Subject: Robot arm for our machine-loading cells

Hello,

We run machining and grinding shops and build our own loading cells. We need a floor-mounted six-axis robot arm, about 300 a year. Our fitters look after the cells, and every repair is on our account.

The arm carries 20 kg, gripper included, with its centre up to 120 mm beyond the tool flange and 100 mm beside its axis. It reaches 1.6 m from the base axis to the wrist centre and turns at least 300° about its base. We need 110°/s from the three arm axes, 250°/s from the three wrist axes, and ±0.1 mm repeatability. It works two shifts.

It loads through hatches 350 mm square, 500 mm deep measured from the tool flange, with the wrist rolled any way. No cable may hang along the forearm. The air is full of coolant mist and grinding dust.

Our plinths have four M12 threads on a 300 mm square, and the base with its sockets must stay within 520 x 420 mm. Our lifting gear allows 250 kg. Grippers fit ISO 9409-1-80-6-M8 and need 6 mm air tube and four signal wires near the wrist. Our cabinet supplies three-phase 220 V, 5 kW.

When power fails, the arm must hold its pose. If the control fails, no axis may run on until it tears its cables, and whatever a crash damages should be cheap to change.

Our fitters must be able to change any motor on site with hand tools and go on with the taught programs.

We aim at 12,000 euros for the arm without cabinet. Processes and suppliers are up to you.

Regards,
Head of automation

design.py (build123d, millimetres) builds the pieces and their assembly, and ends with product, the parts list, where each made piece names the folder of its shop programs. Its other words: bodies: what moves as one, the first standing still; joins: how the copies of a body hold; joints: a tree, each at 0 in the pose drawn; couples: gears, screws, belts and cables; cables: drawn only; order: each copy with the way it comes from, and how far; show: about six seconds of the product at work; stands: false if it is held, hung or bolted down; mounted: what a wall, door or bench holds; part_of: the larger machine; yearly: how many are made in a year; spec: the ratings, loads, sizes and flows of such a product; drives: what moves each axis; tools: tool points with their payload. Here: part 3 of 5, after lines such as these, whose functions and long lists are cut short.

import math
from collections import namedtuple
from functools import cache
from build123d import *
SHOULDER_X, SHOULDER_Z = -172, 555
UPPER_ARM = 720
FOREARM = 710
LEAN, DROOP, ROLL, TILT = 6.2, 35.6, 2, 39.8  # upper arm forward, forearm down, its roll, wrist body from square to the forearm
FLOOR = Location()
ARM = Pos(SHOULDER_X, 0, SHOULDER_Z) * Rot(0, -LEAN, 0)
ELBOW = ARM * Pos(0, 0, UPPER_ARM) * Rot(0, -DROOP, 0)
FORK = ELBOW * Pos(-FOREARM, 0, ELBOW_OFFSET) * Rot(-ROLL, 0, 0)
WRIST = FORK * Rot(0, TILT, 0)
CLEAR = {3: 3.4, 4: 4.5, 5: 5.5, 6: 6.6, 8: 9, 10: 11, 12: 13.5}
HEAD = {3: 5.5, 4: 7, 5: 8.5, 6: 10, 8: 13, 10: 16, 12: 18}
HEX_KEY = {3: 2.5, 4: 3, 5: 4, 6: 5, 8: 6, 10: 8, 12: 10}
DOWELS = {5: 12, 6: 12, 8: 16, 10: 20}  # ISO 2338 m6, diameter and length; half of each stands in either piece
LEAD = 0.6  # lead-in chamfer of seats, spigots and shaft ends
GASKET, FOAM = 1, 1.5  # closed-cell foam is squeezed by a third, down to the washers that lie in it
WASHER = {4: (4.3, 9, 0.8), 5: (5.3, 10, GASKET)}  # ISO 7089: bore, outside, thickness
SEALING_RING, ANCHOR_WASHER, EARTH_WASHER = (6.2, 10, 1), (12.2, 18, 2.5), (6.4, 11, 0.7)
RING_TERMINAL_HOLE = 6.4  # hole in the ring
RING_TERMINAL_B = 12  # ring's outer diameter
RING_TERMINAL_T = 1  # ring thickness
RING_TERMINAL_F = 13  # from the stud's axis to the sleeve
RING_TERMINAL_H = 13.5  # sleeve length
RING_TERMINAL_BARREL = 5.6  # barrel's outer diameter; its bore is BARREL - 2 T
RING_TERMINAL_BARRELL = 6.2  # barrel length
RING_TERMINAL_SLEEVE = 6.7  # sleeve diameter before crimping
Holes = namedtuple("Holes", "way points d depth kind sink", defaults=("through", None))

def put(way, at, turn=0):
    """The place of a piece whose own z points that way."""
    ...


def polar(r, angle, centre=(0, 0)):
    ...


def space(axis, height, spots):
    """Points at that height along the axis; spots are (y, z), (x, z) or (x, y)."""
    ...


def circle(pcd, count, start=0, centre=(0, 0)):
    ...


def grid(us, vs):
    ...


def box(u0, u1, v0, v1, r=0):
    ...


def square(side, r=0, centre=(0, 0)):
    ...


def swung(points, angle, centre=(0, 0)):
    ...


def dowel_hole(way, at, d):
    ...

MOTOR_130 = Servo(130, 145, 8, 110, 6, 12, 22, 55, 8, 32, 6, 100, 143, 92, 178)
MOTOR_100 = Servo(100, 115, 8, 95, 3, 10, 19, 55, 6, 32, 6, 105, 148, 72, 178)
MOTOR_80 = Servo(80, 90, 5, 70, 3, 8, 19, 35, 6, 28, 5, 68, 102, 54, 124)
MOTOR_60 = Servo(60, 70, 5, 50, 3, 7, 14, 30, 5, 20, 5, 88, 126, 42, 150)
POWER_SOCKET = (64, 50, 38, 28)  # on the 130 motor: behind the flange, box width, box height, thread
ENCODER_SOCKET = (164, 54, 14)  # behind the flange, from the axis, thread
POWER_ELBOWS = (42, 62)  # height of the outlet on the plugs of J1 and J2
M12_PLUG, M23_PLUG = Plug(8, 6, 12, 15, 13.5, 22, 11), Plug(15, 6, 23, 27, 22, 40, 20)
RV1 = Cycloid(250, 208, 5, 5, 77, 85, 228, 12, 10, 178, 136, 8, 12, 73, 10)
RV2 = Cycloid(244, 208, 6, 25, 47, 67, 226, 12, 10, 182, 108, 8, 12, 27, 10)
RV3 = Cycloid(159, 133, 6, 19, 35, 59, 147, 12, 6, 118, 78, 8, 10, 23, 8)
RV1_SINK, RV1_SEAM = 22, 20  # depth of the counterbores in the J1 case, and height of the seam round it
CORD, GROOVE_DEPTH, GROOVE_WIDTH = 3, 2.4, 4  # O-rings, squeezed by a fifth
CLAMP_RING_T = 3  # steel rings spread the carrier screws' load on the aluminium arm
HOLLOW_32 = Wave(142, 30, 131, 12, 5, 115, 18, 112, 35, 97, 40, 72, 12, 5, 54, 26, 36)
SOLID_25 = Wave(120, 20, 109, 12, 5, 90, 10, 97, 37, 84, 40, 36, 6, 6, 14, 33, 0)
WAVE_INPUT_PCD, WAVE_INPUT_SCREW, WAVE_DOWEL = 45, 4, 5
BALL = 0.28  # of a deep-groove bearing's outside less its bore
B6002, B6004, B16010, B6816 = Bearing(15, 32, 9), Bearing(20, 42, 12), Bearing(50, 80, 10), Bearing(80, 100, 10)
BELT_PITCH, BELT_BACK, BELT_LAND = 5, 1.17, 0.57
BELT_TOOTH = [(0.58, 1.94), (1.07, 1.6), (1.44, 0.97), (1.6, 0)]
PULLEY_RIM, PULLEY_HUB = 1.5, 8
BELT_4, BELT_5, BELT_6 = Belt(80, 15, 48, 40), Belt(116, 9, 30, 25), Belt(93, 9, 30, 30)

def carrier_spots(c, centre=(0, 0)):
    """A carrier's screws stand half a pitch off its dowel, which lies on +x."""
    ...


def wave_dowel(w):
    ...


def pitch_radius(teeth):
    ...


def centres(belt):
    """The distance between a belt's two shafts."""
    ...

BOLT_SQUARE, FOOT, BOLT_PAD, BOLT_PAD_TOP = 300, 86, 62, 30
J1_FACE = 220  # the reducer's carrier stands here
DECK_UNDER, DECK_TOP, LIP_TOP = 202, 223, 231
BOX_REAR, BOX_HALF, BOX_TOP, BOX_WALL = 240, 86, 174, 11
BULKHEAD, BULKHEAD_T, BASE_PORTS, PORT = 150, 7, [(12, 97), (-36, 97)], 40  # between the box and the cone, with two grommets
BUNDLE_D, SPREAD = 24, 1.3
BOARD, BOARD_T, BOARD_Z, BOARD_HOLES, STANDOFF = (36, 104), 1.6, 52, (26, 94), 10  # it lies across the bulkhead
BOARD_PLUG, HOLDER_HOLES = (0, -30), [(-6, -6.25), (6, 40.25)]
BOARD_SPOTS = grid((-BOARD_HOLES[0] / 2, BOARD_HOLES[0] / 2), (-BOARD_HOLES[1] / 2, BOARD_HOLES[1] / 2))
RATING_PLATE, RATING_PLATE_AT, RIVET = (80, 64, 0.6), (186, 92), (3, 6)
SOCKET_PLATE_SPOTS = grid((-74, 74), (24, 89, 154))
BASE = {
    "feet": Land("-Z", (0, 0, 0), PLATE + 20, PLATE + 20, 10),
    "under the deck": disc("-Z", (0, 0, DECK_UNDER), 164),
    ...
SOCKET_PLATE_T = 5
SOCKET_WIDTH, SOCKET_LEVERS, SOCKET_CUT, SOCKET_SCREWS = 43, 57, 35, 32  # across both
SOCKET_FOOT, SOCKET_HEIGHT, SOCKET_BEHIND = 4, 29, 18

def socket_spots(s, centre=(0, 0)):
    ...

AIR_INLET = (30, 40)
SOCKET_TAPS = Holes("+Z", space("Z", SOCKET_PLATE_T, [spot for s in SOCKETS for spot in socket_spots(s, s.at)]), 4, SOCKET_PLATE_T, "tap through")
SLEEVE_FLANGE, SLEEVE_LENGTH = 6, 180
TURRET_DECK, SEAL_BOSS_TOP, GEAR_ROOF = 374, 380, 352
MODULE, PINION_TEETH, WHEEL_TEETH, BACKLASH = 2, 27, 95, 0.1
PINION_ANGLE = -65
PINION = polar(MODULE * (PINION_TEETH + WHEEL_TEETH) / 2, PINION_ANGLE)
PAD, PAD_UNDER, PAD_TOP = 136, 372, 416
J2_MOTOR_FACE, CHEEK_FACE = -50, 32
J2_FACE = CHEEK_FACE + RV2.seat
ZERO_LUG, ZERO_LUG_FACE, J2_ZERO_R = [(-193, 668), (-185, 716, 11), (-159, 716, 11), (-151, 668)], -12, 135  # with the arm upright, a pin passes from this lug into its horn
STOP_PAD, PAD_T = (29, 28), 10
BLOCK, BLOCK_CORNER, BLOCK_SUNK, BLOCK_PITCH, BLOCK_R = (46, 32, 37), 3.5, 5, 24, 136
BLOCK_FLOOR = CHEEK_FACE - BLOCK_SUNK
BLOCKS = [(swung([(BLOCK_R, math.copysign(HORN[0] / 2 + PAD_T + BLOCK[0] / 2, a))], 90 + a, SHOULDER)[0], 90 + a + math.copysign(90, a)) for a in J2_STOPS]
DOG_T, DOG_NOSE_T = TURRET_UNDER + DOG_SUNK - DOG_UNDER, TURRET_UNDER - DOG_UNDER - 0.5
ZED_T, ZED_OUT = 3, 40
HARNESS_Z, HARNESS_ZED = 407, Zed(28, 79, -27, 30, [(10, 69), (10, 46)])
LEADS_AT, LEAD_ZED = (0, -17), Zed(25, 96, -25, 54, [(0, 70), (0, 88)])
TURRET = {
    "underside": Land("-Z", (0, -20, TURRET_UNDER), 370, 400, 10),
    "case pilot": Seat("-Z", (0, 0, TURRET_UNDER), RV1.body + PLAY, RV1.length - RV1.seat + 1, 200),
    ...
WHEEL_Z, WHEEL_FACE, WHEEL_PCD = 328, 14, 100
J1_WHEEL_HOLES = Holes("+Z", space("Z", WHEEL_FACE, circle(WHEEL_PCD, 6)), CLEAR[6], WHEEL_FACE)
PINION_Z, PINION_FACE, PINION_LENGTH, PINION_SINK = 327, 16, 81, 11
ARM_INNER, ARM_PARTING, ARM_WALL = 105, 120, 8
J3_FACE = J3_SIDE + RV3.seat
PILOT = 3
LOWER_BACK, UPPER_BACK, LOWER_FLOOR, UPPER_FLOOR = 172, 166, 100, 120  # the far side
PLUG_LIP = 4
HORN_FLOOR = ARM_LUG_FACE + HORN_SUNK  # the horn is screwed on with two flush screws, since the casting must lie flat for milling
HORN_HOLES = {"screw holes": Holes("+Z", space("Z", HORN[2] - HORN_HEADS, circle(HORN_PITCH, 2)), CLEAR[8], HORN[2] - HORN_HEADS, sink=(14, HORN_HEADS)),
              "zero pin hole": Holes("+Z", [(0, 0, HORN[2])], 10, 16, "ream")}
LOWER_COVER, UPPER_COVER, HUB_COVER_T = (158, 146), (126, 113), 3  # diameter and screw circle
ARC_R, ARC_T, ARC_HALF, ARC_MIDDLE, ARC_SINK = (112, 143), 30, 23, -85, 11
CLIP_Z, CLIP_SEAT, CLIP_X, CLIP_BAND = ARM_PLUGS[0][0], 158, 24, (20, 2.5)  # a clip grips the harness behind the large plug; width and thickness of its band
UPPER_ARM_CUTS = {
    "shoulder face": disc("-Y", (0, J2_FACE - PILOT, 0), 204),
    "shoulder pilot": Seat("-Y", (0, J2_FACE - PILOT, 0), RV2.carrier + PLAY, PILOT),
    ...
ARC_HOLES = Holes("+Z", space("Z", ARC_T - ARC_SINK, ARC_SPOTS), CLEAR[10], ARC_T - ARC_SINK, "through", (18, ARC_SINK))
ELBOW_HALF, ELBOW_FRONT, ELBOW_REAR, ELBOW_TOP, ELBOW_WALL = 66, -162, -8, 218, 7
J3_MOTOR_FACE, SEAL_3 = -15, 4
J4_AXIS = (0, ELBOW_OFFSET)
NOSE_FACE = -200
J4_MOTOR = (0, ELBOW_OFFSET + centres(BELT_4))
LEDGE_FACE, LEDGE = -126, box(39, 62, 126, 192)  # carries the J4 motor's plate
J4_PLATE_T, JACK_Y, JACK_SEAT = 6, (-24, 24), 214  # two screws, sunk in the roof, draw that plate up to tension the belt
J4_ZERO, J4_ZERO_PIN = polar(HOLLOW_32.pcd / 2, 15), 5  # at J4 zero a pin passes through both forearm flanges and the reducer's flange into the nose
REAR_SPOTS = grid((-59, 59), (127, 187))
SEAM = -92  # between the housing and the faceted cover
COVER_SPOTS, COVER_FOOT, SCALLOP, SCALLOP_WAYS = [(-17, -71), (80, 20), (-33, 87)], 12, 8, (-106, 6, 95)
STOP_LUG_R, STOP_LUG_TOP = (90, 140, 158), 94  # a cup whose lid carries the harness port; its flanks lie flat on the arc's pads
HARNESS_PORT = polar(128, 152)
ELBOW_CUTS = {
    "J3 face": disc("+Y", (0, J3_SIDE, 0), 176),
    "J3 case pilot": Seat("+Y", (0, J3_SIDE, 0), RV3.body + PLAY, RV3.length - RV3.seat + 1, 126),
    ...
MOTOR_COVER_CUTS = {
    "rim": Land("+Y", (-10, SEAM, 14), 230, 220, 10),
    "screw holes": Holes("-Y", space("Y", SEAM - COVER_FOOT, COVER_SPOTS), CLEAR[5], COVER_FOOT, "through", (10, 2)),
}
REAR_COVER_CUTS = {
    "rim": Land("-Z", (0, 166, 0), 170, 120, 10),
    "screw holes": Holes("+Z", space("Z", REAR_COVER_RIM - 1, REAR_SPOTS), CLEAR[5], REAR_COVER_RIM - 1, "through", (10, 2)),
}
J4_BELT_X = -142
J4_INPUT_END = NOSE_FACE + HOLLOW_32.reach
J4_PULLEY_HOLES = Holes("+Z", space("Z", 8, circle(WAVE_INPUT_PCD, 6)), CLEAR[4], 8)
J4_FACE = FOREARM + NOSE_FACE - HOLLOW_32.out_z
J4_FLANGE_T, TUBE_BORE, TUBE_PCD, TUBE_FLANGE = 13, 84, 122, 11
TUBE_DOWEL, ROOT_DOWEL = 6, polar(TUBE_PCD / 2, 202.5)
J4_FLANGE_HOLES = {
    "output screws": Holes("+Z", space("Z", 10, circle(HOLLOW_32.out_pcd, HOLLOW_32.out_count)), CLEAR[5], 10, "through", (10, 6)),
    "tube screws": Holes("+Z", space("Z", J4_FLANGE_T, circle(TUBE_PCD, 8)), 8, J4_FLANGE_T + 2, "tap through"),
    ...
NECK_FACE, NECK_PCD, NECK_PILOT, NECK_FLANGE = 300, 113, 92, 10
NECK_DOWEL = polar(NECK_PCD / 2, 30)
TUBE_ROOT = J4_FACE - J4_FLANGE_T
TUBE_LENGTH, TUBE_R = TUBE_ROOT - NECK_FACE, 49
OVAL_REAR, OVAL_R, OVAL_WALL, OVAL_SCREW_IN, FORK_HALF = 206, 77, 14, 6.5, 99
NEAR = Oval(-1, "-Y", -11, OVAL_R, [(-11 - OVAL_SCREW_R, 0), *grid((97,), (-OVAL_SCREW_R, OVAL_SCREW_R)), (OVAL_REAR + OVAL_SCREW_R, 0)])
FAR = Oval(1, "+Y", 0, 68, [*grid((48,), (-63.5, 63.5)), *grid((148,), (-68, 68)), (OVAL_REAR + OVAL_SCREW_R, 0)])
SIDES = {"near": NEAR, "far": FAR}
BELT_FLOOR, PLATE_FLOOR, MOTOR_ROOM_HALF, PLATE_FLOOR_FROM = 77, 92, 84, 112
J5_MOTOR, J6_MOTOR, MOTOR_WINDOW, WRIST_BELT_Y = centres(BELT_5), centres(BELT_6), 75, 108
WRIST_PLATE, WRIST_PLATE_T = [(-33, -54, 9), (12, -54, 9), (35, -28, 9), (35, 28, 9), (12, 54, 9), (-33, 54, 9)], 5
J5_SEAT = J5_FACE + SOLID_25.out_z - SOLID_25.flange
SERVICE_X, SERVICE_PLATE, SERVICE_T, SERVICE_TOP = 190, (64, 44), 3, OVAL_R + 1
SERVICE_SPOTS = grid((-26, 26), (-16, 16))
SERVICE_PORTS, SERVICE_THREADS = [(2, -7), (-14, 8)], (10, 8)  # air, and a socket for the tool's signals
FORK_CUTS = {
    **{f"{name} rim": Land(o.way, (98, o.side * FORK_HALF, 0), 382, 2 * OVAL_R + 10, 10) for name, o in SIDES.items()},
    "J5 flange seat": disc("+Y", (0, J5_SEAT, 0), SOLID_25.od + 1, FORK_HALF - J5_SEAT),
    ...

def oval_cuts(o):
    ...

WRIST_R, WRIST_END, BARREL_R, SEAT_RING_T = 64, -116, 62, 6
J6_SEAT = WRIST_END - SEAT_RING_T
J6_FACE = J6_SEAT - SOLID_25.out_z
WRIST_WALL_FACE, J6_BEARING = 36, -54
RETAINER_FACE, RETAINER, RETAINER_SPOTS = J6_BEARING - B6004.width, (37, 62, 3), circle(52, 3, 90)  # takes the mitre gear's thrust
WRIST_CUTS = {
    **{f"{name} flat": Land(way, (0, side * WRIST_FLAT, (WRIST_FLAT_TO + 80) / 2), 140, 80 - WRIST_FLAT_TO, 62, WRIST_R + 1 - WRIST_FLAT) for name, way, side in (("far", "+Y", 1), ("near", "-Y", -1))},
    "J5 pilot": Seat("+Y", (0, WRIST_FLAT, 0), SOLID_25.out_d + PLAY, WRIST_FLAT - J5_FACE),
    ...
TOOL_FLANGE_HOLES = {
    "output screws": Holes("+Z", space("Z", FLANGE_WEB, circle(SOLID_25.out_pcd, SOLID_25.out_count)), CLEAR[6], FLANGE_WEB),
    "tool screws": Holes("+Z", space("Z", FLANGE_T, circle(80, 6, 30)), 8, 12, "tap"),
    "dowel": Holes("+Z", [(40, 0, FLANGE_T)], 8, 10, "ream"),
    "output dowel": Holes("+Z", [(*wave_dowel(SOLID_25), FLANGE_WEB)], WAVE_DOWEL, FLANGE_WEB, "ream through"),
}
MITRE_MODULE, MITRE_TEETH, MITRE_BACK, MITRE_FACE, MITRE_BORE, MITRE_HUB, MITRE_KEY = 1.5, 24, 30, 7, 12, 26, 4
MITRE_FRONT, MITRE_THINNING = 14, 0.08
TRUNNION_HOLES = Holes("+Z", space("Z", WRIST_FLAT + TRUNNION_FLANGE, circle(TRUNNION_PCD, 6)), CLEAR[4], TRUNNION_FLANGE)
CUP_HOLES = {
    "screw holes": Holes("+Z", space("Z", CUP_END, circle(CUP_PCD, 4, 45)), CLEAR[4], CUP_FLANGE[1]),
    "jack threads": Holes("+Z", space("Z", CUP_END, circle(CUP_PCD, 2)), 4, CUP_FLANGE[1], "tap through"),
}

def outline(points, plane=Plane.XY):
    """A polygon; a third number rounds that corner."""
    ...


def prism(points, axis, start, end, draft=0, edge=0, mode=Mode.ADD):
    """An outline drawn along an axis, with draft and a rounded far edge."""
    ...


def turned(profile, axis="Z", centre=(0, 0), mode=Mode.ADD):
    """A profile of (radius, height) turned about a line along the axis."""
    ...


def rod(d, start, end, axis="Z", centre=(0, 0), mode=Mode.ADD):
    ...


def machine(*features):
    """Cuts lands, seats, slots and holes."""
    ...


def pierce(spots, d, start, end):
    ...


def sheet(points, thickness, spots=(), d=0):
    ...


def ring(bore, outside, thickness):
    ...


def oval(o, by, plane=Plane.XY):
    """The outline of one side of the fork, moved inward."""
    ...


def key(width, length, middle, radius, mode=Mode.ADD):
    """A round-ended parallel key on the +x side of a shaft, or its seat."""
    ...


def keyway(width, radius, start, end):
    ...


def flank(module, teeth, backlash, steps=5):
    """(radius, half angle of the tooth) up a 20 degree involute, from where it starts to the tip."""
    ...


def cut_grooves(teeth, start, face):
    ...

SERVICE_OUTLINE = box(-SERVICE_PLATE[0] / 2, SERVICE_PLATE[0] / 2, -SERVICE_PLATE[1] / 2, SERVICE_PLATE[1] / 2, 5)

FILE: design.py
def z_bracket(zed):
    t, bend = ZED_T, ZED_T
    side = [(0, zed.top), (0, zed.web, bend + t), (ZED_OUT - t, zed.web, bend), (ZED_OUT - t, zed.bottom), (ZED_OUT, zed.bottom),
            (ZED_OUT, zed.web + t, bend + t), (t, zed.web + t, bend), (t, zed.top)]
    with BuildPart() as bracket:
        prism(side, "X", -zed.half, zed.half)
        prism(box(-zed.half, zed.half, zed.bottom, zed.top, 6), "Y", 0, ZED_OUT, mode=Mode.INTERSECT)
        rod(PORT, 0, ZED_OUT, "Y", mode=Mode.SUBTRACT)
        for spot in zed.spots:
            rod(CLEAR[6], 0, t, "Y", spot, Mode.SUBTRACT)
    return bracket.part


def make_harness_bracket():
    return z_bracket(HARNESS_ZED)


def make_lead_bracket():
    return z_bracket(LEAD_ZED)


def make_service_plate():
    with BuildPart() as plate:
        sheet(SERVICE_OUTLINE, SERVICE_T, SERVICE_SPOTS, CLEAR[4])
        for spot, d in zip(SERVICE_PORTS, SERVICE_THREADS):
            pierce([spot], d + 0.5, 0, SERVICE_T)
    return plate.part


def oval_gasket(o):
    with BuildPart() as gasket:
        extrude(oval(o, 0), FOAM, dir=(0, 0, 1))
        extrude(oval(o, OVAL_WALL + 1), FOAM, dir=(0, 0, 1), mode=Mode.SUBTRACT)
        pierce(o.screws, WASHER[5][1], 0, FOAM)
    return gasket.part


def make_near_gasket():
    return oval_gasket(NEAR)


def make_far_gasket():
    return oval_gasket(FAR)


def make_battery_board():
    with BuildPart() as board:
        sheet(box(-BOARD[0] / 2, BOARD[0] / 2, -BOARD[1] / 2, BOARD[1] / 2), BOARD_T, BOARD_SPOTS, 3.2)
        pierce(HOLDER_HOLES, 2.6, 0, BOARD_T)
    return board.part


# ---------------------------------------------------------------- Bought: motors
def motor_section(m, notch):
    """The square frame with its corners cut back for the flange screws."""
    h, n = m.frame / 2, m.pcd / 2 * math.cos(math.radians(45)) - HEAD[m.screw] / 2 - notch
    quarter = [(h, -n + 2), (h, n - 2), (h - 2, n), (n + 3, n), (n, n + 3), (n, h - 2)]
    return [p for turn in (0, 90, 180, 270) for p in swung(quarter, turn)]


def make_stator(m):
    with BuildPart() as stator:
        prism(square(m.frame, m.frame / 13), "Z", -m.flange, 0)
        prism(motor_section(m, 1), "Z", -m.body, -m.flange)
        with BuildSketch(Plane.XY.offset(-m.body + 6)):  # cooling grooves
            with PolarLocations(m.frame / 2, 4):
                with Locations(*[(0, m.frame * f) for f in (-0.22, -0.16, 0.16, 0.22)]):
                    Rectangle(3, m.frame / 44)
        extrude(amount=m.body - m.flange - 12, mode=Mode.SUBTRACT)
        rod(m.spigot, 0, m.pilot)
        if m is MOTOR_130:
            behind, width, height, thread = POWER_SOCKET
            prism(square(width, 3, (0, -behind)), "X", m.frame / 2 - 2, m.frame / 2 + height, 0, 2)
            rod(thread, m.frame / 2 + height, m.frame / 2 + height + 12, "X", (0, -behind))
        turned([(0, -m.body), (m.frame / 4 + 0.5, -m.body), (m.frame / 4 + 0.5, -m.flange), (m.shaft / 2 + 0.03, -m.flange), (m.shaft / 2 + 0.03, m.pilot), (0, m.pilot)], mode=Mode.SUBTRACT)
        pierce(circle(m.pcd, 4, 45), CLEAR[m.screw], -m.flange, 0)
    return stator.part


def make_rotor(m):
    with BuildPart() as rotor:
        rod(m.shaft, 6 - m.length + 10, m.reach)
        rod(m.frame / 2, 4 - m.body, -m.flange - 0.3)  # magnets
        rod(m.frame / 2, -m.body - 14, -m.body - 8)  # brake disc
        key(m.key, m.key_length, key_middle(m), m.shaft / 2)
        machine(Holes("+Z", [(0, 0, m.reach)], m.end_screw, 3 * m.end_screw + 2, "tap"))
    return rotor.part


def key_middle(m):
    return {MOTOR_130: 27, MOTOR_100: 27}.get(m, m.reach - m.key_length / 2 - 2)


def plug_of(m, side):
    """side: 1 for power and brake, -1 for the encoder."""
    return M23_PLUG if m is MOTOR_100 and side > 0 else M12_PLUG


def socket_seat(m, side):
    return side * (m.cap / 2 + plug_of(m, side).beside), 0, -m.brake - plug_of(m, side).behind


def small_socket(m, side, start):
    x, _, seat = socket_seat(m, side)
    rod(plug_of(m, side).thread + 1, start, seat, "Z", (x, 0))
    rod(plug_of(m, side).thread, seat, seat - 6, "Z", (x, 0))


def make_brake(m):
    with BuildPart() as brake:
        prism(motor_section(m, 1), "Z", -m.body, 8 - m.brake, 0, 1)
        prism(square(m.cap + 4, 8), "Z", 8 - m.brake, -m.brake)
        if m is MOTOR_130:  # the heads of its tie screws
            for spot in circle(m.frame, 4, 30):
                rod(HEAD[5], 8 - m.brake, 3 - m.brake, "Z", spot)
                prism(circle(HEX_KEY[5] + 0.6, 6, 0, spot), "Z", 3 - m.brake, 6 - m.brake, mode=Mode.SUBTRACT)
        else:  # the socket for power and brake
            small_socket(m, 1, 10 - m.brake)
        rod(m.shaft + 0.06, -m.brake, -m.body, mode=Mode.SUBTRACT)
        rod(m.frame / 2 + 1, -m.body - 14.3, -m.body - 7.7, mode=Mode.SUBTRACT)
    return brake.part


def make_encoder(m):
    with BuildPart() as cap:
        prism(square(m.cap + 2, 6), "Z", -m.brake, -m.brake - 5)
        turned([(0, -m.length), (m.cap / 2, -m.length, 3), (m.cap / 2, -m.brake), (0, -m.brake)])
        if m is MOTOR_130:
            behind, out, thread = ENCODER_SOCKET
            prism(square(26, 2, (0, -behind)), "X", m.cap / 2 - 8, out - 4)
            rod(thread, out - 4, out + 4, "X", (0, -behind))
            pierce(circle(m.cap + 18, 4, 45), 6, -m.brake - 5, -m.brake - 2)  # its sunk screws
        else:
            prism(box(-m.cap / 2 - 6, 2 - m.cap / 2, -5, 5), "Z", -m.brake, -m.brake - 5)
            small_socket(m, -1, -m.brake)
        rod(m.shaft + 1, 15 - m.length, -m.brake, mode=Mode.SUBTRACT)
    return cap.part


def make_power_plug(height):
    """An elbow plug: z leaves the socket's face, the cable leaves along +x."""
    with BuildPart() as plug:
        turned([(0, 0), (17, 0, 1), (17, 16, 1), (14, 18), (14, height), (0, height)])
        if height == max(POWER_ELBOWS):
            turned([(0, 22), (17, 22, 1), (17, 34, 1), (0, 34)])
        with Locations((0, 0, height)):
            Sphere(14.5)
        turned([(0, 0), (13.5, 0), (13.5, 20), (16, 21, 1), (16, 44, 2), (10, 50), (0, 50)], "X", (0, height))
        rod(POWER_SOCKET[3], 0, 13, mode=Mode.SUBTRACT)
    return plug.part


def make_encoder_plug():
    with BuildPart() as plug:
        turned([(0, 0), (9.5, 0, 1), (9.5, 12, 1), (8, 13), (8, 32), (6, 34), (6, 46), (0, 46)])
        prism([(*p, 1) for p in circle(21, 6)], "Z", 32, 44)
        rod(ENCODER_SOCKET[2], 0, 9, mode=Mode.SUBTRACT)
    return plug.part


def make_small_plug(p):
    """z leaves the socket's face, the cable leaves along +x."""
    with BuildPart() as plug:
        turned([(0, 0), (p.d / 2, 0, 0.5), (p.d / 2, p.height + p.outlet / 2 + 1, 3), (0, p.height + p.outlet / 2 + 1)])
        turned([(0, 0), (p.outlet / 2, 0), (p.outlet / 2, p.reach - 6), (p.outlet / 2 - 1.5, p.reach), (0, p.reach)], "X", (0, p.height))
        rod(p.thread, 0, 7, mode=Mode.SUBTRACT)
    return plug.part


# ---------------------------------------------------------------- Bought: reducers
def case_ring(c):
    """The O-ring on the case's spigot: its bore, and its height on the case."""
    return c.body - 2 * GROOVE_DEPTH, c.seat + 4


def face_ring(c):
    """The bore of the O-ring on the carrier's face: it keeps the grease from the screw holes."""
    return c.bore + 22


def make_cycloid_case(c):
    with BuildPart() as case:
        nose = [(c.body / 2, c.nose), (c.body / 2, c.start)] if c.start > c.nose else []
        turned([(c.carrier / 2 + 0.05, c.nose), *nose, (c.od / 2, c.start, 1), (c.od / 2, c.seat), (c.body / 2, c.seat), (c.body / 2, c.length - LEAD), (c.body / 2 - LEAD, c.length), (c.carrier / 2 + 0.05, c.length)])
        turned(box(c.carrier / 2, c.carrier / 2 + 3.05, c.nose + 12, c.length - 18), mode=Mode.SUBTRACT)  # between the two main bearings
        bore, z = case_ring(c)
        turned(box(bore / 2, c.body / 2 + 1, z - GROOVE_WIDTH / 2, z + GROOVE_WIDTH / 2), mode=Mode.SUBTRACT)
        pierce(circle(c.pcd, c.count), CLEAR[c.screw], c.start, c.seat)
        if c is RV1:
            pierce(circle(c.pcd, c.count), HEAD[c.screw] + 1.5, c.start, c.start + RV1_SINK)
            turned(box(c.od / 2 - 0.5, c.od / 2 + 1, RV1_SEAM - 0.4, RV1_SEAM + 0.4), mode=Mode.SUBTRACT)
    return case.part


def make_cycloid_carrier(c):
    r, top = c.carrier / 2, c.length - 8
    with BuildPart() as carrier:
        turned([(c.bore / 2, 0), (r - LEAD, 0), (r, LEAD), (r, c.nose + 12.05), (r + 3, c.nose + 12.05), (r + 3, c.length - 18.05), (r, c.length - 18.05), (r, top), (c.bore / 2, top)])
        turned(box(face_ring(c) / 2 - 0.5, face_ring(c) / 2 - 0.5 + GROOVE_WIDTH, -1, GROOVE_DEPTH), mode=Mode.SUBTRACT)
        machine(Holes("-Z", space("Z", 0, carrier_spots(c)), c.out_screw, 20, "tap"), dowel_hole("-Z", (c.out_pcd / 2, 0, 0), c.dowel))
        if c is RV1:
            rod(B6816.bore + 0.06, CENTRE_GEAR_FOOT - J1_FACE, top, mode=Mode.SUBTRACT)
        else:
            rod(44, top - 12, top, mode=Mode.SUBTRACT)
    return carrier.part


CENTRE_GEAR_FOOT = 268


def make_centre_gear():
    with BuildPart() as gear:
        turned([(33, CENTRE_GEAR_FOOT + 0.05), (40, CENTRE_GEAR_FOOT + 0.05), (40, WHEEL_Z - 11), (57, WHEEL_Z - 11), (57, WHEEL_Z), (40, WHEEL_Z), (40, GEAR_ROOF + B6816.width - LEAD),
                (40 - LEAD, GEAR_ROOF + B6816.width), (33, GEAR_ROOF + B6816.width)])
        pierce(circle(WHEEL_PCD, 6), 6, WHEEL_Z - 11, WHEEL_Z)
    return gear.part


INPUT_GRIP = 55  # from the end of a motor's shaft to the head of its screw


def make_input_gear(c, m, seal):
    """The input gear of a solid reducer, on its motor's shaft; its teeth aren't drawn"""
    with BuildPart() as gear:
        turned([(0, 9), (seal.bore / 2 - 1, 9), (seal.bore / 2, 12), (seal.bore / 2, m.reach + 3), (c.bore / 2 - 0.5, m.reach + 6), (c.bore / 2 - 0.5, m.reach + INPUT_GRIP - (c is RV3) * 10), (0, m.reach + INPUT_GRIP - (c is RV3) * 10)])
        rod(m.shaft + 0.02, 0, m.reach, mode=Mode.SUBTRACT)
        keyway(m.key, m.shaft / 2, 0, m.reach - 8)
        rod(CLEAR[m.end_screw], 0, m.reach + INPUT_GRIP, mode=Mode.SUBTRACT)
    return gear.part


def make_wave_housing(w):
    with BuildPart() as housing:
        turned([(0, -w.depth), (w.body / 2 - LEAD, -w.depth), (w.body / 2, LEAD - w.depth), (w.body / 2, 0), (w.od / 2, 0, 0.8), (w.od / 2, w.flange, 0.8), (w.collar / 2, w.flange),
                (w.collar / 2, w.collar_to - LEAD), (w.collar / 2 - LEAD, w.collar_to), (0, w.collar_to)])
        turned([(0, -w.depth), (wave_core(w) / 2 + 0.03, -w.depth), (wave_core(w) / 2 + 0.03, -2), (w.out_d / 3 + 0.5, -2), (w.out_d / 3 + 0.5, 12), (w.out_d / 2 + 0.05, 12), (w.out_d / 2 + 0.05, 18),
                (w.out_d / 2 + 3, 22), (w.out_d / 2 + 0.05, 26), (w.out_d / 2 + 0.05, w.collar_to), (0, w.collar_to)], mode=Mode.SUBTRACT)
        pierce(circle(w.pcd, w.count), CLEAR[w.screw], 0, w.flange)
        if w is HOLLOW_32:
            pierce([J4_ZERO], CLEAR[J4_ZERO_PIN], 0, w.flange)
    return housing.part


def wave_core(w):
    return w.bore + 8 if w.bore else w.shaft


def make_wave_output(w):
    with BuildPart() as output:
        turned([(0, 12.1), (w.out_d / 2, 12.1), (w.out_d / 2, 18), (w.out_d / 2 + 2.9, 22), (w.out_d / 2, 26), (w.out_d / 2, w.out_z - LEAD), (w.out_d / 2 - LEAD, w.out_z), (0, w.out_z)])
        if w.bore:
            rod(w.bore, 0, w.out_z, mode=Mode.SUBTRACT)
        machine(Holes("+Z", space("Z", w.out_z, circle(w.out_pcd, w.out_count)), w.out_screw, 14, "tap"), dowel_hole("+Z", (*wave_dowel(w), w.out_z), WAVE_DOWEL))
    return output.part


def make_wave_input(w):
    with BuildPart() as shaft:
        rod(wave_core(w), -w.reach, 0)
        rod(2 * w.out_d / 3, -1.9, 11.9)  # wave generator
        if w.bore:
            rod(w.shaft, -w.reach, -w.depth - 0.4)
            rod(w.bore, -w.reach, 12, mode=Mode.SUBTRACT)
            pierce(circle(WAVE_INPUT_PCD, 6), WAVE_INPUT_SCREW, -w.reach, -w.depth - 0.4)
        else:
            key(MOTOR_60.key, 18, 11 - w.reach, w.shaft / 2)
    return shaft.part


# ---------------------------------------------------------------- Bought: belts, pulleys and mitre gears
def belt_geometry(belt):
    r1, r2, c = pitch_radius(belt.driven), pitch_radius(belt.driver), centres(belt)
    a = math.asin((r1 - r2) / c)
    return r1, r2, c, a, c * math.cos(a)


def belt_point(belt, s, h):
    """s along the loop, clockwise from the top of the driven pulley, and h outside the pitch line."""
    r1, r2, c, a, run = belt_geometry(belt)
    if s < run:
        return (r1 + h) * math.sin(a) + s * math.cos(a), (r1 + h) * math.cos(a) - s * math.sin(a)
    s -= run
    if s < r2 * (math.pi - 2 * a):
        return polar(r2 + h, math.degrees(math.pi / 2 - a - s / r2), (c, 0))
    s -= r2 * (math.pi - 2 * a)
    if s < run:
        return c + (r2 + h) * math.sin(a) - s * math.cos(a), -(r2 + h) * math.cos(a) - s * math.sin(a)
    return polar(r1 + h, math.degrees(a - math.pi / 2 - (s - run) / r1))


def belt_turns(belt):
    """Angles at which a groove of the driven and of the driving pulley meets a tooth of the belt."""
    r1, r2, _, a, run = belt_geometry(belt)
    return math.degrees(math.pi / 2 - a + BELT_PITCH / 2 / r1), math.degrees(math.pi / 2 - a - (BELT_PITCH / 2 - run) % BELT_PITCH / r2)


def make_belt(belt):
    r1, r2, c, a, _ = belt_geometry(belt)
    half = [(u, -BELT_LAND - depth - 0.02) for u, depth in BELT_TOOTH]
    tooth = [(-u, h) for u, h in half[::-1]] + half
    top1, top2 = polar(r1 + BELT_BACK, 90 - math.degrees(a)), polar(r2 + BELT_BACK, 90 - math.degrees(a), (c, 0))
    with BuildPart() as loop:
        with BuildSketch():
            with BuildLine():
                Line(top1, top2)
                ThreePointArc(top2, (c + r2 + BELT_BACK, 0), (top2[0], -top2[1]))
                Line((top2[0], -top2[1]), (top1[0], -top1[1]))
                ThreePointArc((top1[0], -top1[1]), (-r1 - BELT_BACK, 0), top1)
            make_face()
            Polygon(*[belt_point(belt, (k + 0.5) * BELT_PITCH + u, h) for k in range(belt.teeth) for u, h in tooth][::-1], align=None, mode=Mode.SUBTRACT)
        extrude(amount=belt.width / 2, both=True)
    return loop.part


def pulley_length(belt):
    return belt.width + 2 + 2 * PULLEY_RIM + PULLEY_HUB


def make_pulley(teeth, belt, m, flanges=2):
    """Its hub is at the top, beside a flange; its set screw bears on the key."""
    tip, face, start = pitch_radius(teeth) - BELT_LAND, belt.width + 2, PULLEY_RIM * (flanges - 1)
    with BuildPart() as pulley:
        rod(2 * tip, start, PULLEY_RIM + face)
        cut_grooves(teeth, start, PULLEY_RIM + face - start)
        for z in (PULLEY_RIM + face, 0)[:flanges]:
            rod(2 * tip + 4.4, z, z + PULLEY_RIM)
        rod(m.shaft + 19, face + 2 * PULLEY_RIM, pulley_length(belt))
        rod(m.shaft + 0.02, 0, pulley_length(belt), mode=Mode.SUBTRACT)
        keyway(m.key, m.shaft / 2, 0, pulley_length(belt))
        rod(4, 0, m.shaft / 2 + 10, "X", (0, pulley_length(belt) - PULLEY_HUB / 2), Mode.SUBTRACT)
    return pulley.part


MITRE_SCREW = MITRE_BACK - 4


def make_mitre_gear():
    """Straight teeth that run to the apex at the origin; the hub lies toward +z."""
    pitch, back_cone = MITRE_MODULE * MITRE_TEETH / 2, MITRE_MODULE * MITRE_TEETH / math.sqrt(2)
    toe = 1 - MITRE_FACE / back_cone
    involute = flank(MITRE_MODULE, MITRE_TEETH * math.sqrt(2), MITRE_THINNING, 3)
    side = [(back_cone - 1.3 * MITRE_MODULE, involute[0][1]), *involute]

    def section(size):
        plane = Plane((pitch * size, 0, pitch * size), (1, 0, -1), (1, 0, 1))
        points = [polar(r * size, a, (-back_cone * size, 0)) for r, a in side]
        return outline([*((u, -v) for u, v in points), *points[::-1]], plane)

    root = 1.25 * MITRE_MODULE / math.sqrt(2)
    with BuildPart() as tooth:
        loft([section(1), section(toe)], ruled=True)
    with BuildPart() as gear:
        turned([(0, MITRE_FRONT), ((pitch - root) * toe, MITRE_FRONT), (pitch - root, pitch + root), (MITRE_HUB / 2, MITRE_BACK - 8), (MITRE_HUB / 2, MITRE_BACK), (0, MITRE_BACK)])
        with PolarLocations(0, MITRE_TEETH):
            add(tooth.part)
        rod(MITRE_BORE, 0, MITRE_BACK, mode=Mode.SUBTRACT)
        keyway(MITRE_KEY, MITRE_BORE / 2, 0, MITRE_BACK)
        rod(4, 0, MITRE_HUB, "X", (0, MITRE_SCREW), Mode.SUBTRACT)
    return gear.part


# ---------------------------------------------------------------- Bought: small parts
def hexagon(across_flats):
    return circle(across_flats / math.cos(math.radians(30)), 6)


@cache
def make_screw(d, length):
    with BuildPart() as screw:
        turned([(0, -length), (0.44 * d, -length), (d / 2, 0.06 * d - length), (d / 2, 0), (HEAD[d] / 2, 0), (HEAD[d] / 2, 0.9 * d), (HEAD[d] / 2 - 0.1 * d, d), (0, d)])
        prism(hexagon(HEX_KEY[d]), "Z", 0.45 * d, d, mode=Mode.SUBTRACT)
    return screw.part


@cache
def make_set_screw(d, length):
    with BuildPart() as screw:
        rod(d, -length, 0)
        prism(hexagon(d / 2), "Z", -length / 2, 0, mode=Mode.SUBTRACT)
    return screw.part


@cache
def make_dowel(d):
    with BuildPart() as dowel:
        turned([(0, 0), (0.4 * d, 0), (d / 2, 0.1 * d), (d / 2, DOWELS[d] - 0.1 * d), (0.4 * d, DOWELS[d]), (0, DOWELS[d])])
    return dowel.part


def make_rivet():
    d, length = RIVET
    with BuildPart() as rivet:
        turned([(0, -length), (d / 2 - 0.3, -length), (d / 2, 0.6 - length), (d / 2, 0), (0.9 * d, 0), (0.9 * d, 0.6 * d, 0.5 * d), (0, 0.6 * d)])
    return rivet.part


def make_thin_nut(d):
    with BuildPart() as nut:
        prism(hexagon(HEAD[d]), "Z", 0, d / 2)
        rod(d, 0, d / 2, mode=Mode.SUBTRACT)
    return nut.part


@cache
def make_washer(sizes):
    with BuildPart() as washer:
        ring(*sizes)
    return washer.part


def make_ring_terminal_terminal():
    with BuildPart() as terminal:
        with BuildSketch():
            Circle(RING_TERMINAL_B / 2)
            with Locations((RING_TERMINAL_F / 2 - 0.1, 0)):
                Rectangle(RING_TERMINAL_F - 0.2, 0.85 * RING_TERMINAL_BARREL)  # the neck, which runs into the barrel
            Circle(RING_TERMINAL_HOLE / 2, mode=Mode.SUBTRACT)
        extrude(amount=RING_TERMINAL_T)
        with BuildSketch(Plane.YZ.offset(RING_TERMINAL_F - 0.8)):
            with Locations((0, RING_TERMINAL_BARREL / 2)):
                Circle(RING_TERMINAL_BARREL / 2)
                Circle(RING_TERMINAL_BARREL / 2 - RING_TERMINAL_T, mode=Mode.SUBTRACT)
        extrude(amount=RING_TERMINAL_BARRELL)
    return terminal.part


def make_ring_terminal_sleeve():
    with BuildPart() as sleeve:
        with BuildSketch(Plane.YZ.offset(RING_TERMINAL_F)):
            with Locations((0, RING_TERMINAL_BARREL / 2)):
                Circle(RING_TERMINAL_SLEEVE / 2)
                Circle(RING_TERMINAL_BARREL / 2 + 0.03, mode=Mode.SUBTRACT)
        extrude(amount=RING_TERMINAL_H)
        fillet(sleeve.edges().filter_by(GeomType.CIRCLE).group_by(Axis.X)[-1].sort_by(SortBy.RADIUS)[-1], 0.2)
    return sleeve.part


def make_blanking_screw():
    with BuildPart() as plug:
        prism(square(16, 2), "Z", 0, 7, 0, 0.8)
        rod(12, -8, 0)
    return plug.part


def ball_track(b, play, mode):
    with Locations((0, 0, b.width / 2)):
        Torus((b.od + b.bore) / 4, BALL * (b.od - b.bore) / 2 + play, mode=mode)


def make_inner_ring(b):
    with BuildPart() as ring:
        r, land = b.bore / 2, b.bore / 2 + 0.16 * (b.od - b.bore)
        turned([(r, 0, 0.5), (land, 0), (land, b.width), (r, b.width, 0.5)])
        ball_track(b, 0.03, Mode.SUBTRACT)
    return ring.part


def make_outer_ring(b):
    """With the balls and the two seals."""
    inside, lip = b.bore / 2 + 0.16 * (b.od - b.bore) + 0.03, b.od / 2 - 0.16 * (b.od - b.bore)
    with BuildPart() as ring:
        turned([(inside, 0.3), (lip, 0.3), (lip, 0), (b.od / 2, 0, 0.5), (b.od / 2, b.width, 0.5), (lip, b.width), (lip, b.width - 0.3), (inside, b.width - 0.3)])
        ball_track(b, 0, Mode.ADD)
    return ring.part


@cache
def make_lip_seal(s):
    """The air side lies on z = 0."""
    r, h, w = s.bore / 2, (s.od - s.bore) / 2, s.width
    ring = [(0.93, 0), (1, 0.1), (1, 0.9), (0.93, 1), (0.76, 1), (0.72, 0.95), (0.72, 0.28)]
    lip = [(0.3, 0.28), (0.25, 0.42), (0.3, 0.56), (0.36, 0.8), (0.3, 0.95), (0.23, 0.95), (0, 0.72), (0.2, 0.28), (0.22, 0)]
    with BuildPart() as seal:
        turned([*((r + a * h, b * w) for a, b in ring), *((r + a * w, b * w) for a, b in lip)])
    return seal.part


def make_o_ring(bore):
    with BuildPart() as ring:
        Torus(bore / 2 + CORD / 2, CORD / 2)
    return ring.part


def make_circlip(c):
    inner, lug = c.groove / 2, c.gap / 2 + c.hole
    with BuildPart() as clip:
        with BuildSketch() as flat:
            with Locations((0, 0.2 * c.band)):
                Circle(inner + 0.8 * c.band)
            with Locations((-lug, -0.6 * inner), (lug, -0.6 * inner)):
                Rectangle(2 * c.hole, inner + c.lug, align=(Align.CENTER, Align.MAX))
            Circle(inner + c.lug, mode=Mode.INTERSECT)
            Circle(inner, mode=Mode.SUBTRACT)
            Rectangle(c.gap, inner + 2 * c.lug, align=(Align.CENTER, Align.MAX), mode=Mode.SUBTRACT)
            fillet(flat.vertices(), 0.15 * c.band)
            with Locations(*grid((-lug, lug), (-math.sqrt((inner + c.lug - c.hole) ** 2 - lug ** 2),))):
                Circle(c.hole / 2, mode=Mode.SUBTRACT)
        extrude(amount=c.thickness)
    return clip.part


ANCHOR_GRIP = BOLT_PAD_TOP + ANCHOR_WASHER[2]


def make_anchor_screw():
    """It goes on into the floor, and is drawn down to the floor line"""
    return make_screw(12, ANCHOR_GRIP)


def make_key(width, middle, length, radius):
    with BuildPart() as bar:
        key(width, length, middle, radius)
    return bar.part


def make_hole_plug(d, wall=ARM_WALL):
    with BuildPart() as plug:
        turned([(0, -wall - 4), (d / 2 - 1, -wall - 4), (d / 2 + 1, -wall - 1), (d / 2, -wall - 0.2), (d / 2, 0), (d / 2 + PLUG_LIP, 0), (d / 2 + PLUG_LIP - 1, 2), (0, 2.5)])
        rod(d - 6, -wall - 4, -1, mode=Mode.SUBTRACT)
    return plug.part


def make_grommet(panel, holes):
    """With a hole for each cable; the panel's middle is z = 0."""
    r, half = PORT / 2, panel / 2
    with BuildPart() as grommet:
        turned([(0, -half - 3), (r + 3, -half - 3, 1.5), (r + 3, -half), (r, -half), (r, half), (r + 3, half), (r + 3, half + 3, 1.5), (0, half + 3)])
        for u, v, d in holes:
            pierce([(u, v)], d, -half - 3, half + 3)
    return grommet.part


def make_harness_clip():
    """A rubber-lined P clip: its screw stands on z, and its loop lies toward +x."""
    (width, t), r = CLIP_BAND, BUNDLE_D / 2
    with BuildPart() as clip:
        prism(box(-width / 2, CLIP_X, -width / 2, width / 2), "Z", 0, t)
        rod(2 * (r + t), -width / 2, width / 2, "Y", (CLIP_X, r + t + 0.5))
        rod(2 * r, -width / 2, width / 2, "Y", (CLIP_X, r + t + 0.5), Mode.SUBTRACT)
        rod(CLEAR[8], 0, t, mode=Mode.SUBTRACT)
    return clip.part


def make_socket(s):
    """A bulkhead housing with its keyed insert and two locking levers, and a frame behind that grips the cables."""
    w, lever, top = SOCKET_WIDTH / 2, SOCKET_LEVERS / 2, SOCKET_HEIGHT
    with BuildPart() as socket:
        prism(box(-w, w, -s.foot / 2, s.foot / 2, 4), "Z", 0, SOCKET_FOOT)
        prism(box(-w, w, -s.body / 2, s.body / 2, 5), "Z", SOCKET_FOOT, top)
        prism(box(1 - SOCKET_CUT / 2, SOCKET_CUT / 2 - 1, 1 - s.cut / 2, s.cut / 2 - 1, 3), "Z", -SOCKET_BEHIND, 0)
        for end in (-1, 1):
            pivot, grip = end * (s.body / 2 - 16), end * (s.foot / 2 + 1)
            prism([(-lever, pivot), (-lever, grip + 2 * end, 4), (lever, grip + 2 * end, 4), (lever, pivot), (lever - 3, pivot), (lever - 3, grip, 1), (3 - lever, grip, 1), (3 - lever, pivot)], "Z", 12, 24)
            rod(7, 1 - lever, lever - 1, "X", (pivot + 6 * end, 18))
        room = s.body / 2 - 4
        prism([(-18, -room, 3), (18, -room, 3), (18, room - 6), (12, room), (-18, room, 3)], "Z", top - 12, top, mode=Mode.SUBTRACT)
        for bore, spots in s.contacts:
            pierce(spots, bore, top - 20, top - 12)
        pierce(socket_spots(s), CLEAR[4], 0, SOCKET_FOOT)
    return socket.part


def make_standoff():
    with BuildPart() as standoff:
        prism(hexagon(5.5), "Z", 0, STANDOFF)
        rod(3, -4, 0)
        rod(3, STANDOFF - 6, STANDOFF, mode=Mode.SUBTRACT)
    return standoff.part


def make_air_inlet():
    with BuildPart() as fitting:
        prism(hexagon(15), "Z", 0, 7)
        rod(12, -14, 20)
        rod(6, -14, 20, mode=Mode.SUBTRACT)
    return fitting.part


def make_air_outlet():
    """A plated swivel elbow with a quick coupling along -x."""
    with BuildPart() as fitting:
        rod(10, -12, 8)
        prism(hexagon(15), "Z", 0, 6)
        prism(square(19, 3), "Z", 7, 26, 0, 2)
        turned([(0, -28), (6, -28), (6, -23), (7.5, -22), (7.5, -14), (6, -13), (6, -9), (0, -9)], "X", (0, 17))
        rod(6, -12, 20, mode=Mode.SUBTRACT)
        rod(6, -28, 0, "X", (0, 17), Mode.SUBTRACT)
    return fitting.part


def make_tool_socket():
    with BuildPart() as socket:
        rod(8, -9, 8)
        prism(hexagon(11), "Z", 0, 3)
        rod(5, 4, 8, mode=Mode.SUBTRACT)
    return socket.part


# ---------------------------------------------------------------- Places
M1 = put("-Z", (*PINION, PAD_TOP))
M2 = put("+Y", (SHOULDER_X, J2_MOTOR_FACE, SHOULDER_Z), 90)
M3 = ELBOW * put("+Y", (0, J3_MOTOR_FACE, 0), -90)
J4_MOTOR_FACE = LEDGE_FACE + J4_PLATE_T
M4 = ELBOW * put("-X", (J4_MOTOR_FACE, *J4_MOTOR))

M5 = FORK * put("+Y", (J5_MOTOR, PLATE_FLOOR, 0), -90)
M6 = FORK * put("-Y", (J6_MOTOR, -PLATE_FLOOR, 0), 90)
R1 = Pos(0, 0, J1_FACE)
R2 = put("-Y", (SHOULDER_X, J2_FACE, SHOULDER_Z))
R2_OUT = ARM * put("-Y", (0, J2_FACE, 0))
R3 = ELBOW * put("-Y", (0, J3_FACE, 0))
R3_OUT = ARM * put("-Y", (0, J3_FACE, UPPER_ARM))
R4 = ELBOW * put("-X", (NOSE_FACE, *J4_AXIS))
R4_OUT = FORK * put("-X", (FOREARM + NOSE_FACE, 0, 0))
R5 = FORK * put("-Y", (0, J5_SEAT + SOLID_25.flange, 0))
R5_OUT = WRIST * put("-Y", (0, J5_SEAT + SOLID_25.flange, 0))
R6 = WRIST * put("-Z", (0, 0, J6_SEAT))
FLANGE_AT = WRIST * put("-Z", (0, 0, J6_FACE))
J4_FLANGE_AT = FORK * put("-X", (J4_FACE, 0, 0))
TUBE_AT = FORK * put("-X", (TUBE_ROOT, 0, 0))
TRUNNION_AT = WRIST * put("-Y", (0, 0, 0))
SOCKET_PLATE_AT = put("+X", (BOX_REAR + GASKET, 0, 0))
BOARD_PLACE = put("+X", (BULKHEAD + BULKHEAD_T + STANDOFF, 0, BOARD_Z), 90)
ARC_AT = ARM * put("-Y", (0, J3_FACE - PILOT, UPPER_ARM), ARC_MIDDLE)
REAR_COVER_AT = ELBOW * put("+X", (ELBOW_REAR + GASKET, 0, 0))
MOTOR_COVER_AT = ELBOW * Pos(0, -GASKET, 0)
J4_PLATE_AT = ELBOW * put("+X", (LEDGE_FACE, *J4_MOTOR))
SERVICE_AT = FORK * Pos(SERVICE_X, 0, SERVICE_TOP)
OVALS = {name: FORK * put(o.way, (0, o.side * FORK_HALF, 0)) for name, o in SIDES.items()}
WRIST_PLATES = [FORK * put("+Y", (J5_MOTOR, PLATE_FLOOR, 0)), FORK * put("-Y", (J6_MOTOR, -PLATE_FLOOR, 0))]
HORN_AT = ARM * put("-Y", (0, HORN_FLOOR, J2_ZERO_R))
STOP_BLOCKS_AT = [put("+Y", space("Y", BLOCK_FLOOR, [at])[0], -turn) for at, turn in BLOCKS]
STOP_PADS_AT = [*(ARC_AT * Rot(0, 0, side * ARC_HALF) * put(way, (sum(ARC_R) / 2, 0, ARC_T / 2)) for side, way in ((-1, "-Y"), (1, "+Y"))),
                *(block * put("-X", (-BLOCK[0] / 2, 0, BLOCK[2] - 1 - STOP_PAD[1] / 2)) for block in STOP_BLOCKS_AT)]
SLEEVE_TOP = DECK_UNDER + SLEEVE_LENGTH
CUP_AT = FORK * put("-Y", (0, 0, 0))
RETAINER_AT = WRIST * Pos(0, 0, RETAINER_FACE - RETAINER[2])
EARTH_AT = put("+X", BASE["earth screw"].points[0], -90)
TERMINAL_AT = EARTH_AT * Pos(0, 0, EARTH_WASHER[2])
HUBS = [ARM * put("+Y", (0, LOWER_BACK, 0)), ARM * put("+Y", (0, UPPER_BACK, UPPER_ARM))]
PORT_AT = ELBOW * put("-Y", space("Y", STOP_LUG_TOP - ELBOW_WALL / 2, [HARNESS_PORT])[0])
HARNESS_BRACKET_AT, LEAD_BRACKET_AT = Pos(0, CHEEK_FACE, HARNESS_Z), put("+X", (*LEADS_AT, TURRET_DECK))
GRIP_Y, GRIP_Z = CHEEK_FACE + ZED_OUT - ZED_T / 2, TURRET_DECK + ZED_OUT - ZED_T / 2  # the middles of those two brackets' grommets
GUIDE_BORE = 34  # the harness slides and turns in the two hub covers
CLIP_AT = ARM * put("-Y", (0, CLIP_SEAT, CLIP_Z))
# Each gasket's face, its screws and its body
GASKETS = {"Socket": (put("+X", (BOX_REAR, 0, 0)), SOCKET_PLATE_SPOTS, "base"), "Motor": (ELBOW * put("-Y", (0, SEAM, 0)), COVER_SPOTS, "elbow"),
           "Rear": (ELBOW * put("+X", (ELBOW_REAR, 0, 0)), REAR_SPOTS, "elbow"), "Near": (OVALS["near"], NEAR.screws, "forearm"), "Far": (OVALS["far"], FAR.screws, "forearm")}
GASKET_AT = {name: face * Pos(0, 0, (GASKET - FOAM) / 2) for name, (face, _, _) in GASKETS.items()}
PLUG_SEATS = Pos(MOTOR_130.frame / 2 + POWER_SOCKET[2], 0, -POWER_SOCKET[0]) * Rot(0, 90, 0), Pos(ENCODER_SOCKET[1] - 4, 0, -ENCODER_SOCKET[0]) * Rot(0, 90, 0)
POWER_PLUGS = [M1 * PLUG_SEATS[0] * Rot(0, 0, -90), M2 * PLUG_SEATS[0]]
ENCODER_PLUGS = [M1 * PLUG_SEATS[1], M2 * PLUG_SEATS[1]]
SMALL_MOTORS = [(M3, MOTOR_100, 90), (M4, MOTOR_80, -105), (M5, MOTOR_60, -90), (M6, MOTOR_60, 90)]  # with the way that their plugs' outlets point
SMALL_PLUGS = {side: [at * put("-Z", socket_seat(m, side), turn) for at, m, turn in SMALL_MOTORS] for side in (1, -1)}  # power, encoder
LOCK_NUTS = {12: SOCKET_PLATE_AT * put("-Z", (*AIR_INLET, 0)), **{d: SERVICE_AT * put("-Z", (*spot, 0), 30) for spot, d in zip(SERVICE_PORTS, SERVICE_THREADS)}}

# Each belt lies with its driven pulley at its own origin; the shafts are turned so that the teeth mesh.
BELT_4_AT = ELBOW * put("+X", (J4_BELT_X, *J4_AXIS), 90)
BELT_5_AT = FORK * put("+Y", (0, WRIST_BELT_Y, 0))
BELT_6_AT = FORK * put("-Y", (0, -WRIST_BELT_Y, 0))


def shaft_at(belt_at, belt, driver, z, flip=False):
    return belt_at * Pos(centres(belt) * driver, 0, z) * Rot(0, 0, belt_turns(belt)[driver]) * Rot(180 * flip, 0, 0)


def pulley_at(belt_at, belt, driver):
    return shaft_at(belt_at, belt, driver, -belt.width / 2 - 1 - PULLEY_RIM)


ROTOR_4 = shaft_at(BELT_4_AT, BELT_4, 1, J4_MOTOR_FACE - J4_BELT_X, True)
ROTOR_5 = shaft_at(BELT_5_AT, BELT_5, 1, PLATE_FLOOR - WRIST_BELT_Y)
ROTOR_6 = shaft_at(BELT_6_AT, BELT_6, 1, PLATE_FLOOR - WRIST_BELT_Y)
INPUT_4 = shaft_at(BELT_4_AT, BELT_4, 0, NOSE_FACE - J4_BELT_X, True)
J4_PULLEY_AT = shaft_at(BELT_4_AT, BELT_4, 0, J4_INPUT_END - J4_BELT_X)
INPUT_5 = shaft_at(BELT_5_AT, BELT_5, 0, J5_SEAT + SOLID_25.flange - WRIST_BELT_Y, True)
CROSS_AT = shaft_at(BELT_6_AT, BELT_6, 0, -WRIST_BELT_Y)
J6_TURN = 90 - (belt_turns(BELT_6)[0] + TILT + 90) + 180 / MITRE_TEETH
J6_SHAFT_AT = WRIST * put("-Z", (0, 0, 0), J6_TURN)
INPUT_6 = J6_SHAFT_AT * Pos(0, 0, -J6_SEAT)
WHEEL_AT = Pos(0, 0, WHEEL_Z) * Rot(0, 0, PINION_ANGLE)
PINION_TURN = PINION_ANGLE + 180 + 180 / PINION_TEETH
PINION_AT = Pos(*PINION, PINION_Z) * Rot(0, 0, PINION_TURN)
ROTOR_1 = Pos(*PINION, PAD_TOP) * Rot(0, 0, PINION_TURN) * Rot(180, 0, 0)


def heads(frame, way, points, above=0):
    return [frame * put(way, p) * Pos(0, 0, above) for p in points]


def over(frame, holes, above=0):
    """Screws for these holes, with their heads so far above the face."""
    return heads(frame, holes.way, holes.points, above)


def on_motor(frame, m):
    return heads(frame, "-Z", space("Z", -m.flange, circle(m.pcd, 4, 45)))


# Each flange's dowel: its diameter, its middle with z out of the piece that it is pressed into, that piece, and its body
DOWEL_PINS = {
    "J1 dowel": (RV1.dowel, R1 * put("-Z", (RV1.out_pcd / 2, 0, 0)), "J1 reducer carrier-1", "base"),
    "J2 dowel": (RV2.dowel, R2_OUT * put("-Z", (RV2.out_pcd / 2, 0, 0)), "J2 reducer carrier-1", "upper arm"),
    "J3 dowel": (RV3.dowel, R3_OUT * put("-Z", (RV3.out_pcd / 2, 0, 0)), "J3 reducer carrier-1", "upper arm"),
    "J4 dowel": (WAVE_DOWEL, J4_FLANGE_AT * Pos(*wave_dowel(HOLLOW_32)), "J4 reducer output-1", "forearm"),
    "Tube dowel": (TUBE_DOWEL, TUBE_AT * Pos(*ROOT_DOWEL), "J4 flange-1", "forearm"),
    "Neck dowel": (TUBE_DOWEL, TUBE_AT * put("-Z", (*NECK_DOWEL, TUBE_LENGTH)), "Fork-1", "forearm"),
    "J5 dowel": (WAVE_DOWEL, R5_OUT * Pos(*wave_dowel(SOLID_25), SOLID_25.out_z), "J5 reducer output-1", "wrist"),
    "J6 dowel": (WAVE_DOWEL, FLANGE_AT * Pos(*wave_dowel(SOLID_25)), "J6 reducer output-1", "flange"),
}
# A copper ring under each of these three keeps the grease out of its motor
SHAFT_SCREWS = [PINION_AT * put("-Z", (0, 0, PINION_SINK)), M2 * Pos(0, 0, MOTOR_130.reach + INPUT_GRIP), M3 * Pos(0, 0, MOTOR_100.reach + INPUT_GRIP - 10)]
SLOT_SCREWS = {"J4": over(ELBOW, ELBOW_CUTS["plate screws"], J4_PLATE_T), "J5": over(FORK, FORK_CUTS["far plate screws"], WRIST_PLATE_T), "J6": over(FORK, FORK_CUTS["near plate screws"], WRIST_PLATE_T)}

# name: thread, length, body, finish, places. Screws are class 12.9, and they and the set screws go in with thread locker; faces without a gasket get flange sealant
GREEN, BLACK = "#74c95f paint", "blackened steel"
SCREWS = {
    "J1 carrier screw": (12, 35, "base", BLACK, over(FLOOR, BASE["carrier screws"])),
    "Sleeve screw": (5, 14, "base", BLACK, over(FLOOR, BASE["sleeve screws"], SLEEVE_FLANGE)),
    "Socket plate screw": (5, 14, "base", BLACK, over(FLOOR, BASE["plate screws"], GASKET + SOCKET_PLATE_T)),
    "Socket screw": (4, 8, "base", BLACK, over(SOCKET_PLATE_AT, SOCKET_TAPS, SOCKET_FOOT)),
    "Earth screw": (6, 10, "base", BLACK, [TERMINAL_AT * Pos(0, 0, RING_TERMINAL_T)]),
    "Board screw": (3, 6, "base", "zinc steel", heads(BOARD_PLACE, "+Z", space("Z", BOARD_T, BOARD_SPOTS))),
    "J1 case screw": (10, 70, "turret", BLACK, over(FLOOR, TURRET["case screws"], RV1.seat - RV1.start - RV1_SINK)),
    "Dog screw": (12, 45, "turret", BLACK, over(FLOOR, TURRET["dog screws"], DOG_T)),
    "Wheel screw": (6, 25, "J1 input", BLACK, over(WHEEL_AT, J1_WHEEL_HOLES)),
    "Pinion screw": (6, 40, "J1 rotor", BLACK, [SHAFT_SCREWS[0] * Pos(0, 0, SEALING_RING[2])]),
    "J1 motor screw": (8, 30, "turret", BLACK, on_motor(M1, MOTOR_130)),
    "J2 motor screw": (8, 25, "turret", BLACK, on_motor(M2, MOTOR_130)),
    "J2 case screw": (10, 40, "turret", BLACK, over(FLOOR, TURRET["J2 case screws"], RV2.seat - RV2.start)),
    "J2 input screw": (6, 70, "J2 rotor", BLACK, [SHAFT_SCREWS[1] * Pos(0, 0, SEALING_RING[2])]),
    "Block screw": (12, 55, "turret", BLACK, over(FLOOR, TURRET["block screws"], BLOCK[2])),
    "Bracket screw": (6, 16, "turret", BLACK, over(FLOOR, TURRET["harness bracket screws"], ZED_T)),
    "Lead bracket screw": (6, 12, "turret", BLACK, over(FLOOR, TURRET["lead bracket screws"], ZED_T)),
    "J2 carrier screw": (12, 40, "upper arm", BLACK, over(ARM, UPPER_ARM_CUTS["J2 carrier screws"], CLAMP_RING_T)),
    "J3 carrier screw": (10, 35, "upper arm", BLACK, over(ARM, UPPER_ARM_CUTS["J3 carrier screws"], CLAMP_RING_T)),
    "Horn screw": (8, 60, "upper arm", GREEN, over(HORN_AT, HORN_HOLES["screw holes"])),
    "Arc screw": (10, 40, "upper arm", BLACK, over(ARC_AT, ARC_HOLES)),
    "Clip screw": (8, 12, "upper arm", BLACK, [CLIP_AT * Pos(0, 0, CLIP_BAND[1])]),
    "Hub cover screw": (4, 10, "upper arm", GREEN, [*over(ARM, UPPER_ARM_CUTS["lower cover screws"], HUB_COVER_T), *over(ARM, UPPER_ARM_CUTS["upper cover screws"], HUB_COVER_T)]),
    "J3 case screw": (6, 30, "elbow", BLACK, over(ELBOW, ELBOW_CUTS["J3 case screws"], RV3.seat - RV3.start)),
    "J3 motor screw": (8, 25, "elbow", BLACK, on_motor(M3, MOTOR_100)),
    "J3 input screw": (6, 60, "J3 rotor", BLACK, [SHAFT_SCREWS[2] * Pos(0, 0, SEALING_RING[2])]),
    "Motor cover screw": (5, 25, "elbow", GREEN, over(MOTOR_COVER_AT, MOTOR_COVER_CUTS["screw holes"])),
    "J4 reducer screw": (5, 40, "elbow", GREEN, over(ELBOW, ELBOW_CUTS["J4 screws"], HOLLOW_32.flange)),
    "J4 pulley screw": (4, 14, "J4 input", BLACK, over(J4_PULLEY_AT, J4_PULLEY_HOLES)),
    "J4 motor screw": (5, 14, "elbow", BLACK, on_motor(M4, MOTOR_80)),
    "J4 plate screw": (4, 16, "elbow", BLACK, [p * Pos(0, 0, WASHER[4][2]) for p in SLOT_SCREWS["J4"]]),
    "Jack screw": (3, 16, "elbow", GREEN, over(ELBOW, ELBOW_CUTS["jack screws"])),
    "Rear cover screw": (5, 14, "elbow", GREEN, over(REAR_COVER_AT, REAR_COVER_CUTS["screw holes"])),
    "J4 output screw": (5, 20, "forearm", BLACK, over(J4_FLANGE_AT, J4_FLANGE_HOLES["output screws"])),
    "Tube screw": (8, 25, "forearm", GREEN, over(J4_FLANGE_AT, J4_FLANGE_HOLES["tube screws"], TUBE_FLANGE)),
    "Neck screw": (6, 20, "forearm", GREEN, over(FORK, FORK_CUTS["neck screws"], NECK_FLANGE)),
    "J5 reducer screw": (5, 35, "forearm", BLACK, over(FORK, FORK_CUTS["J5 screws"], SOLID_25.flange)),
    "Cup screw": (4, 14, "forearm", BLACK, over(CUP_AT, CUP_HOLES["screw holes"])),
    "J5 motor screw": (5, 12, "forearm", BLACK, on_motor(M5, MOTOR_60)),
    "J6 motor screw": (5, 12, "forearm", BLACK, on_motor(M6, MOTOR_60)),
    "J5 plate screw": (4, 14, "forearm", BLACK, [p * Pos(0, 0, WASHER[4][2]) for p in SLOT_SCREWS["J5"]]),
    "J6 plate screw": (4, 14, "forearm", BLACK, [p * Pos(0, 0, WASHER[4][2]) for p in SLOT_SCREWS["J6"]]),
    "Oval cover screw": (5, 16, "forearm", GREEN, [p for name, o in SIDES.items() for p in over(OVALS[name] * Pos(0, 0, GASKET), oval_cuts(o)["screw holes"])]),
    "Service screw": (4, 10, "forearm", BLACK, over(FORK, FORK_CUTS["service screws"], SERVICE_T)),
    "J5 output screw": (6, 25, "wrist", BLACK, heads(WRIST, "-Y", space("Y", WRIST_WALL_FACE, circle(SOLID_25.out_pcd, SOLID_25.out_count)))),
    "Retainer screw": (4, 10, "wrist", BLACK, over(WRIST, WRIST_CUTS["retainer screws"], RETAINER[2])),
    "Trunnion screw": (4, 16, "wrist", BLACK, over(TRUNNION_AT, TRUNNION_HOLES)),
    "J6 reducer screw": (5, 35, "wrist", GREEN, over(WRIST, WRIST_CUTS["J6 screws"], SEAT_RING_T + SOLID_25.flange)),
    "Flange screw": (6, 20, "flange", BLACK, over(FLANGE_AT, TOOL_FLANGE_HOLES["output screws"])),
}
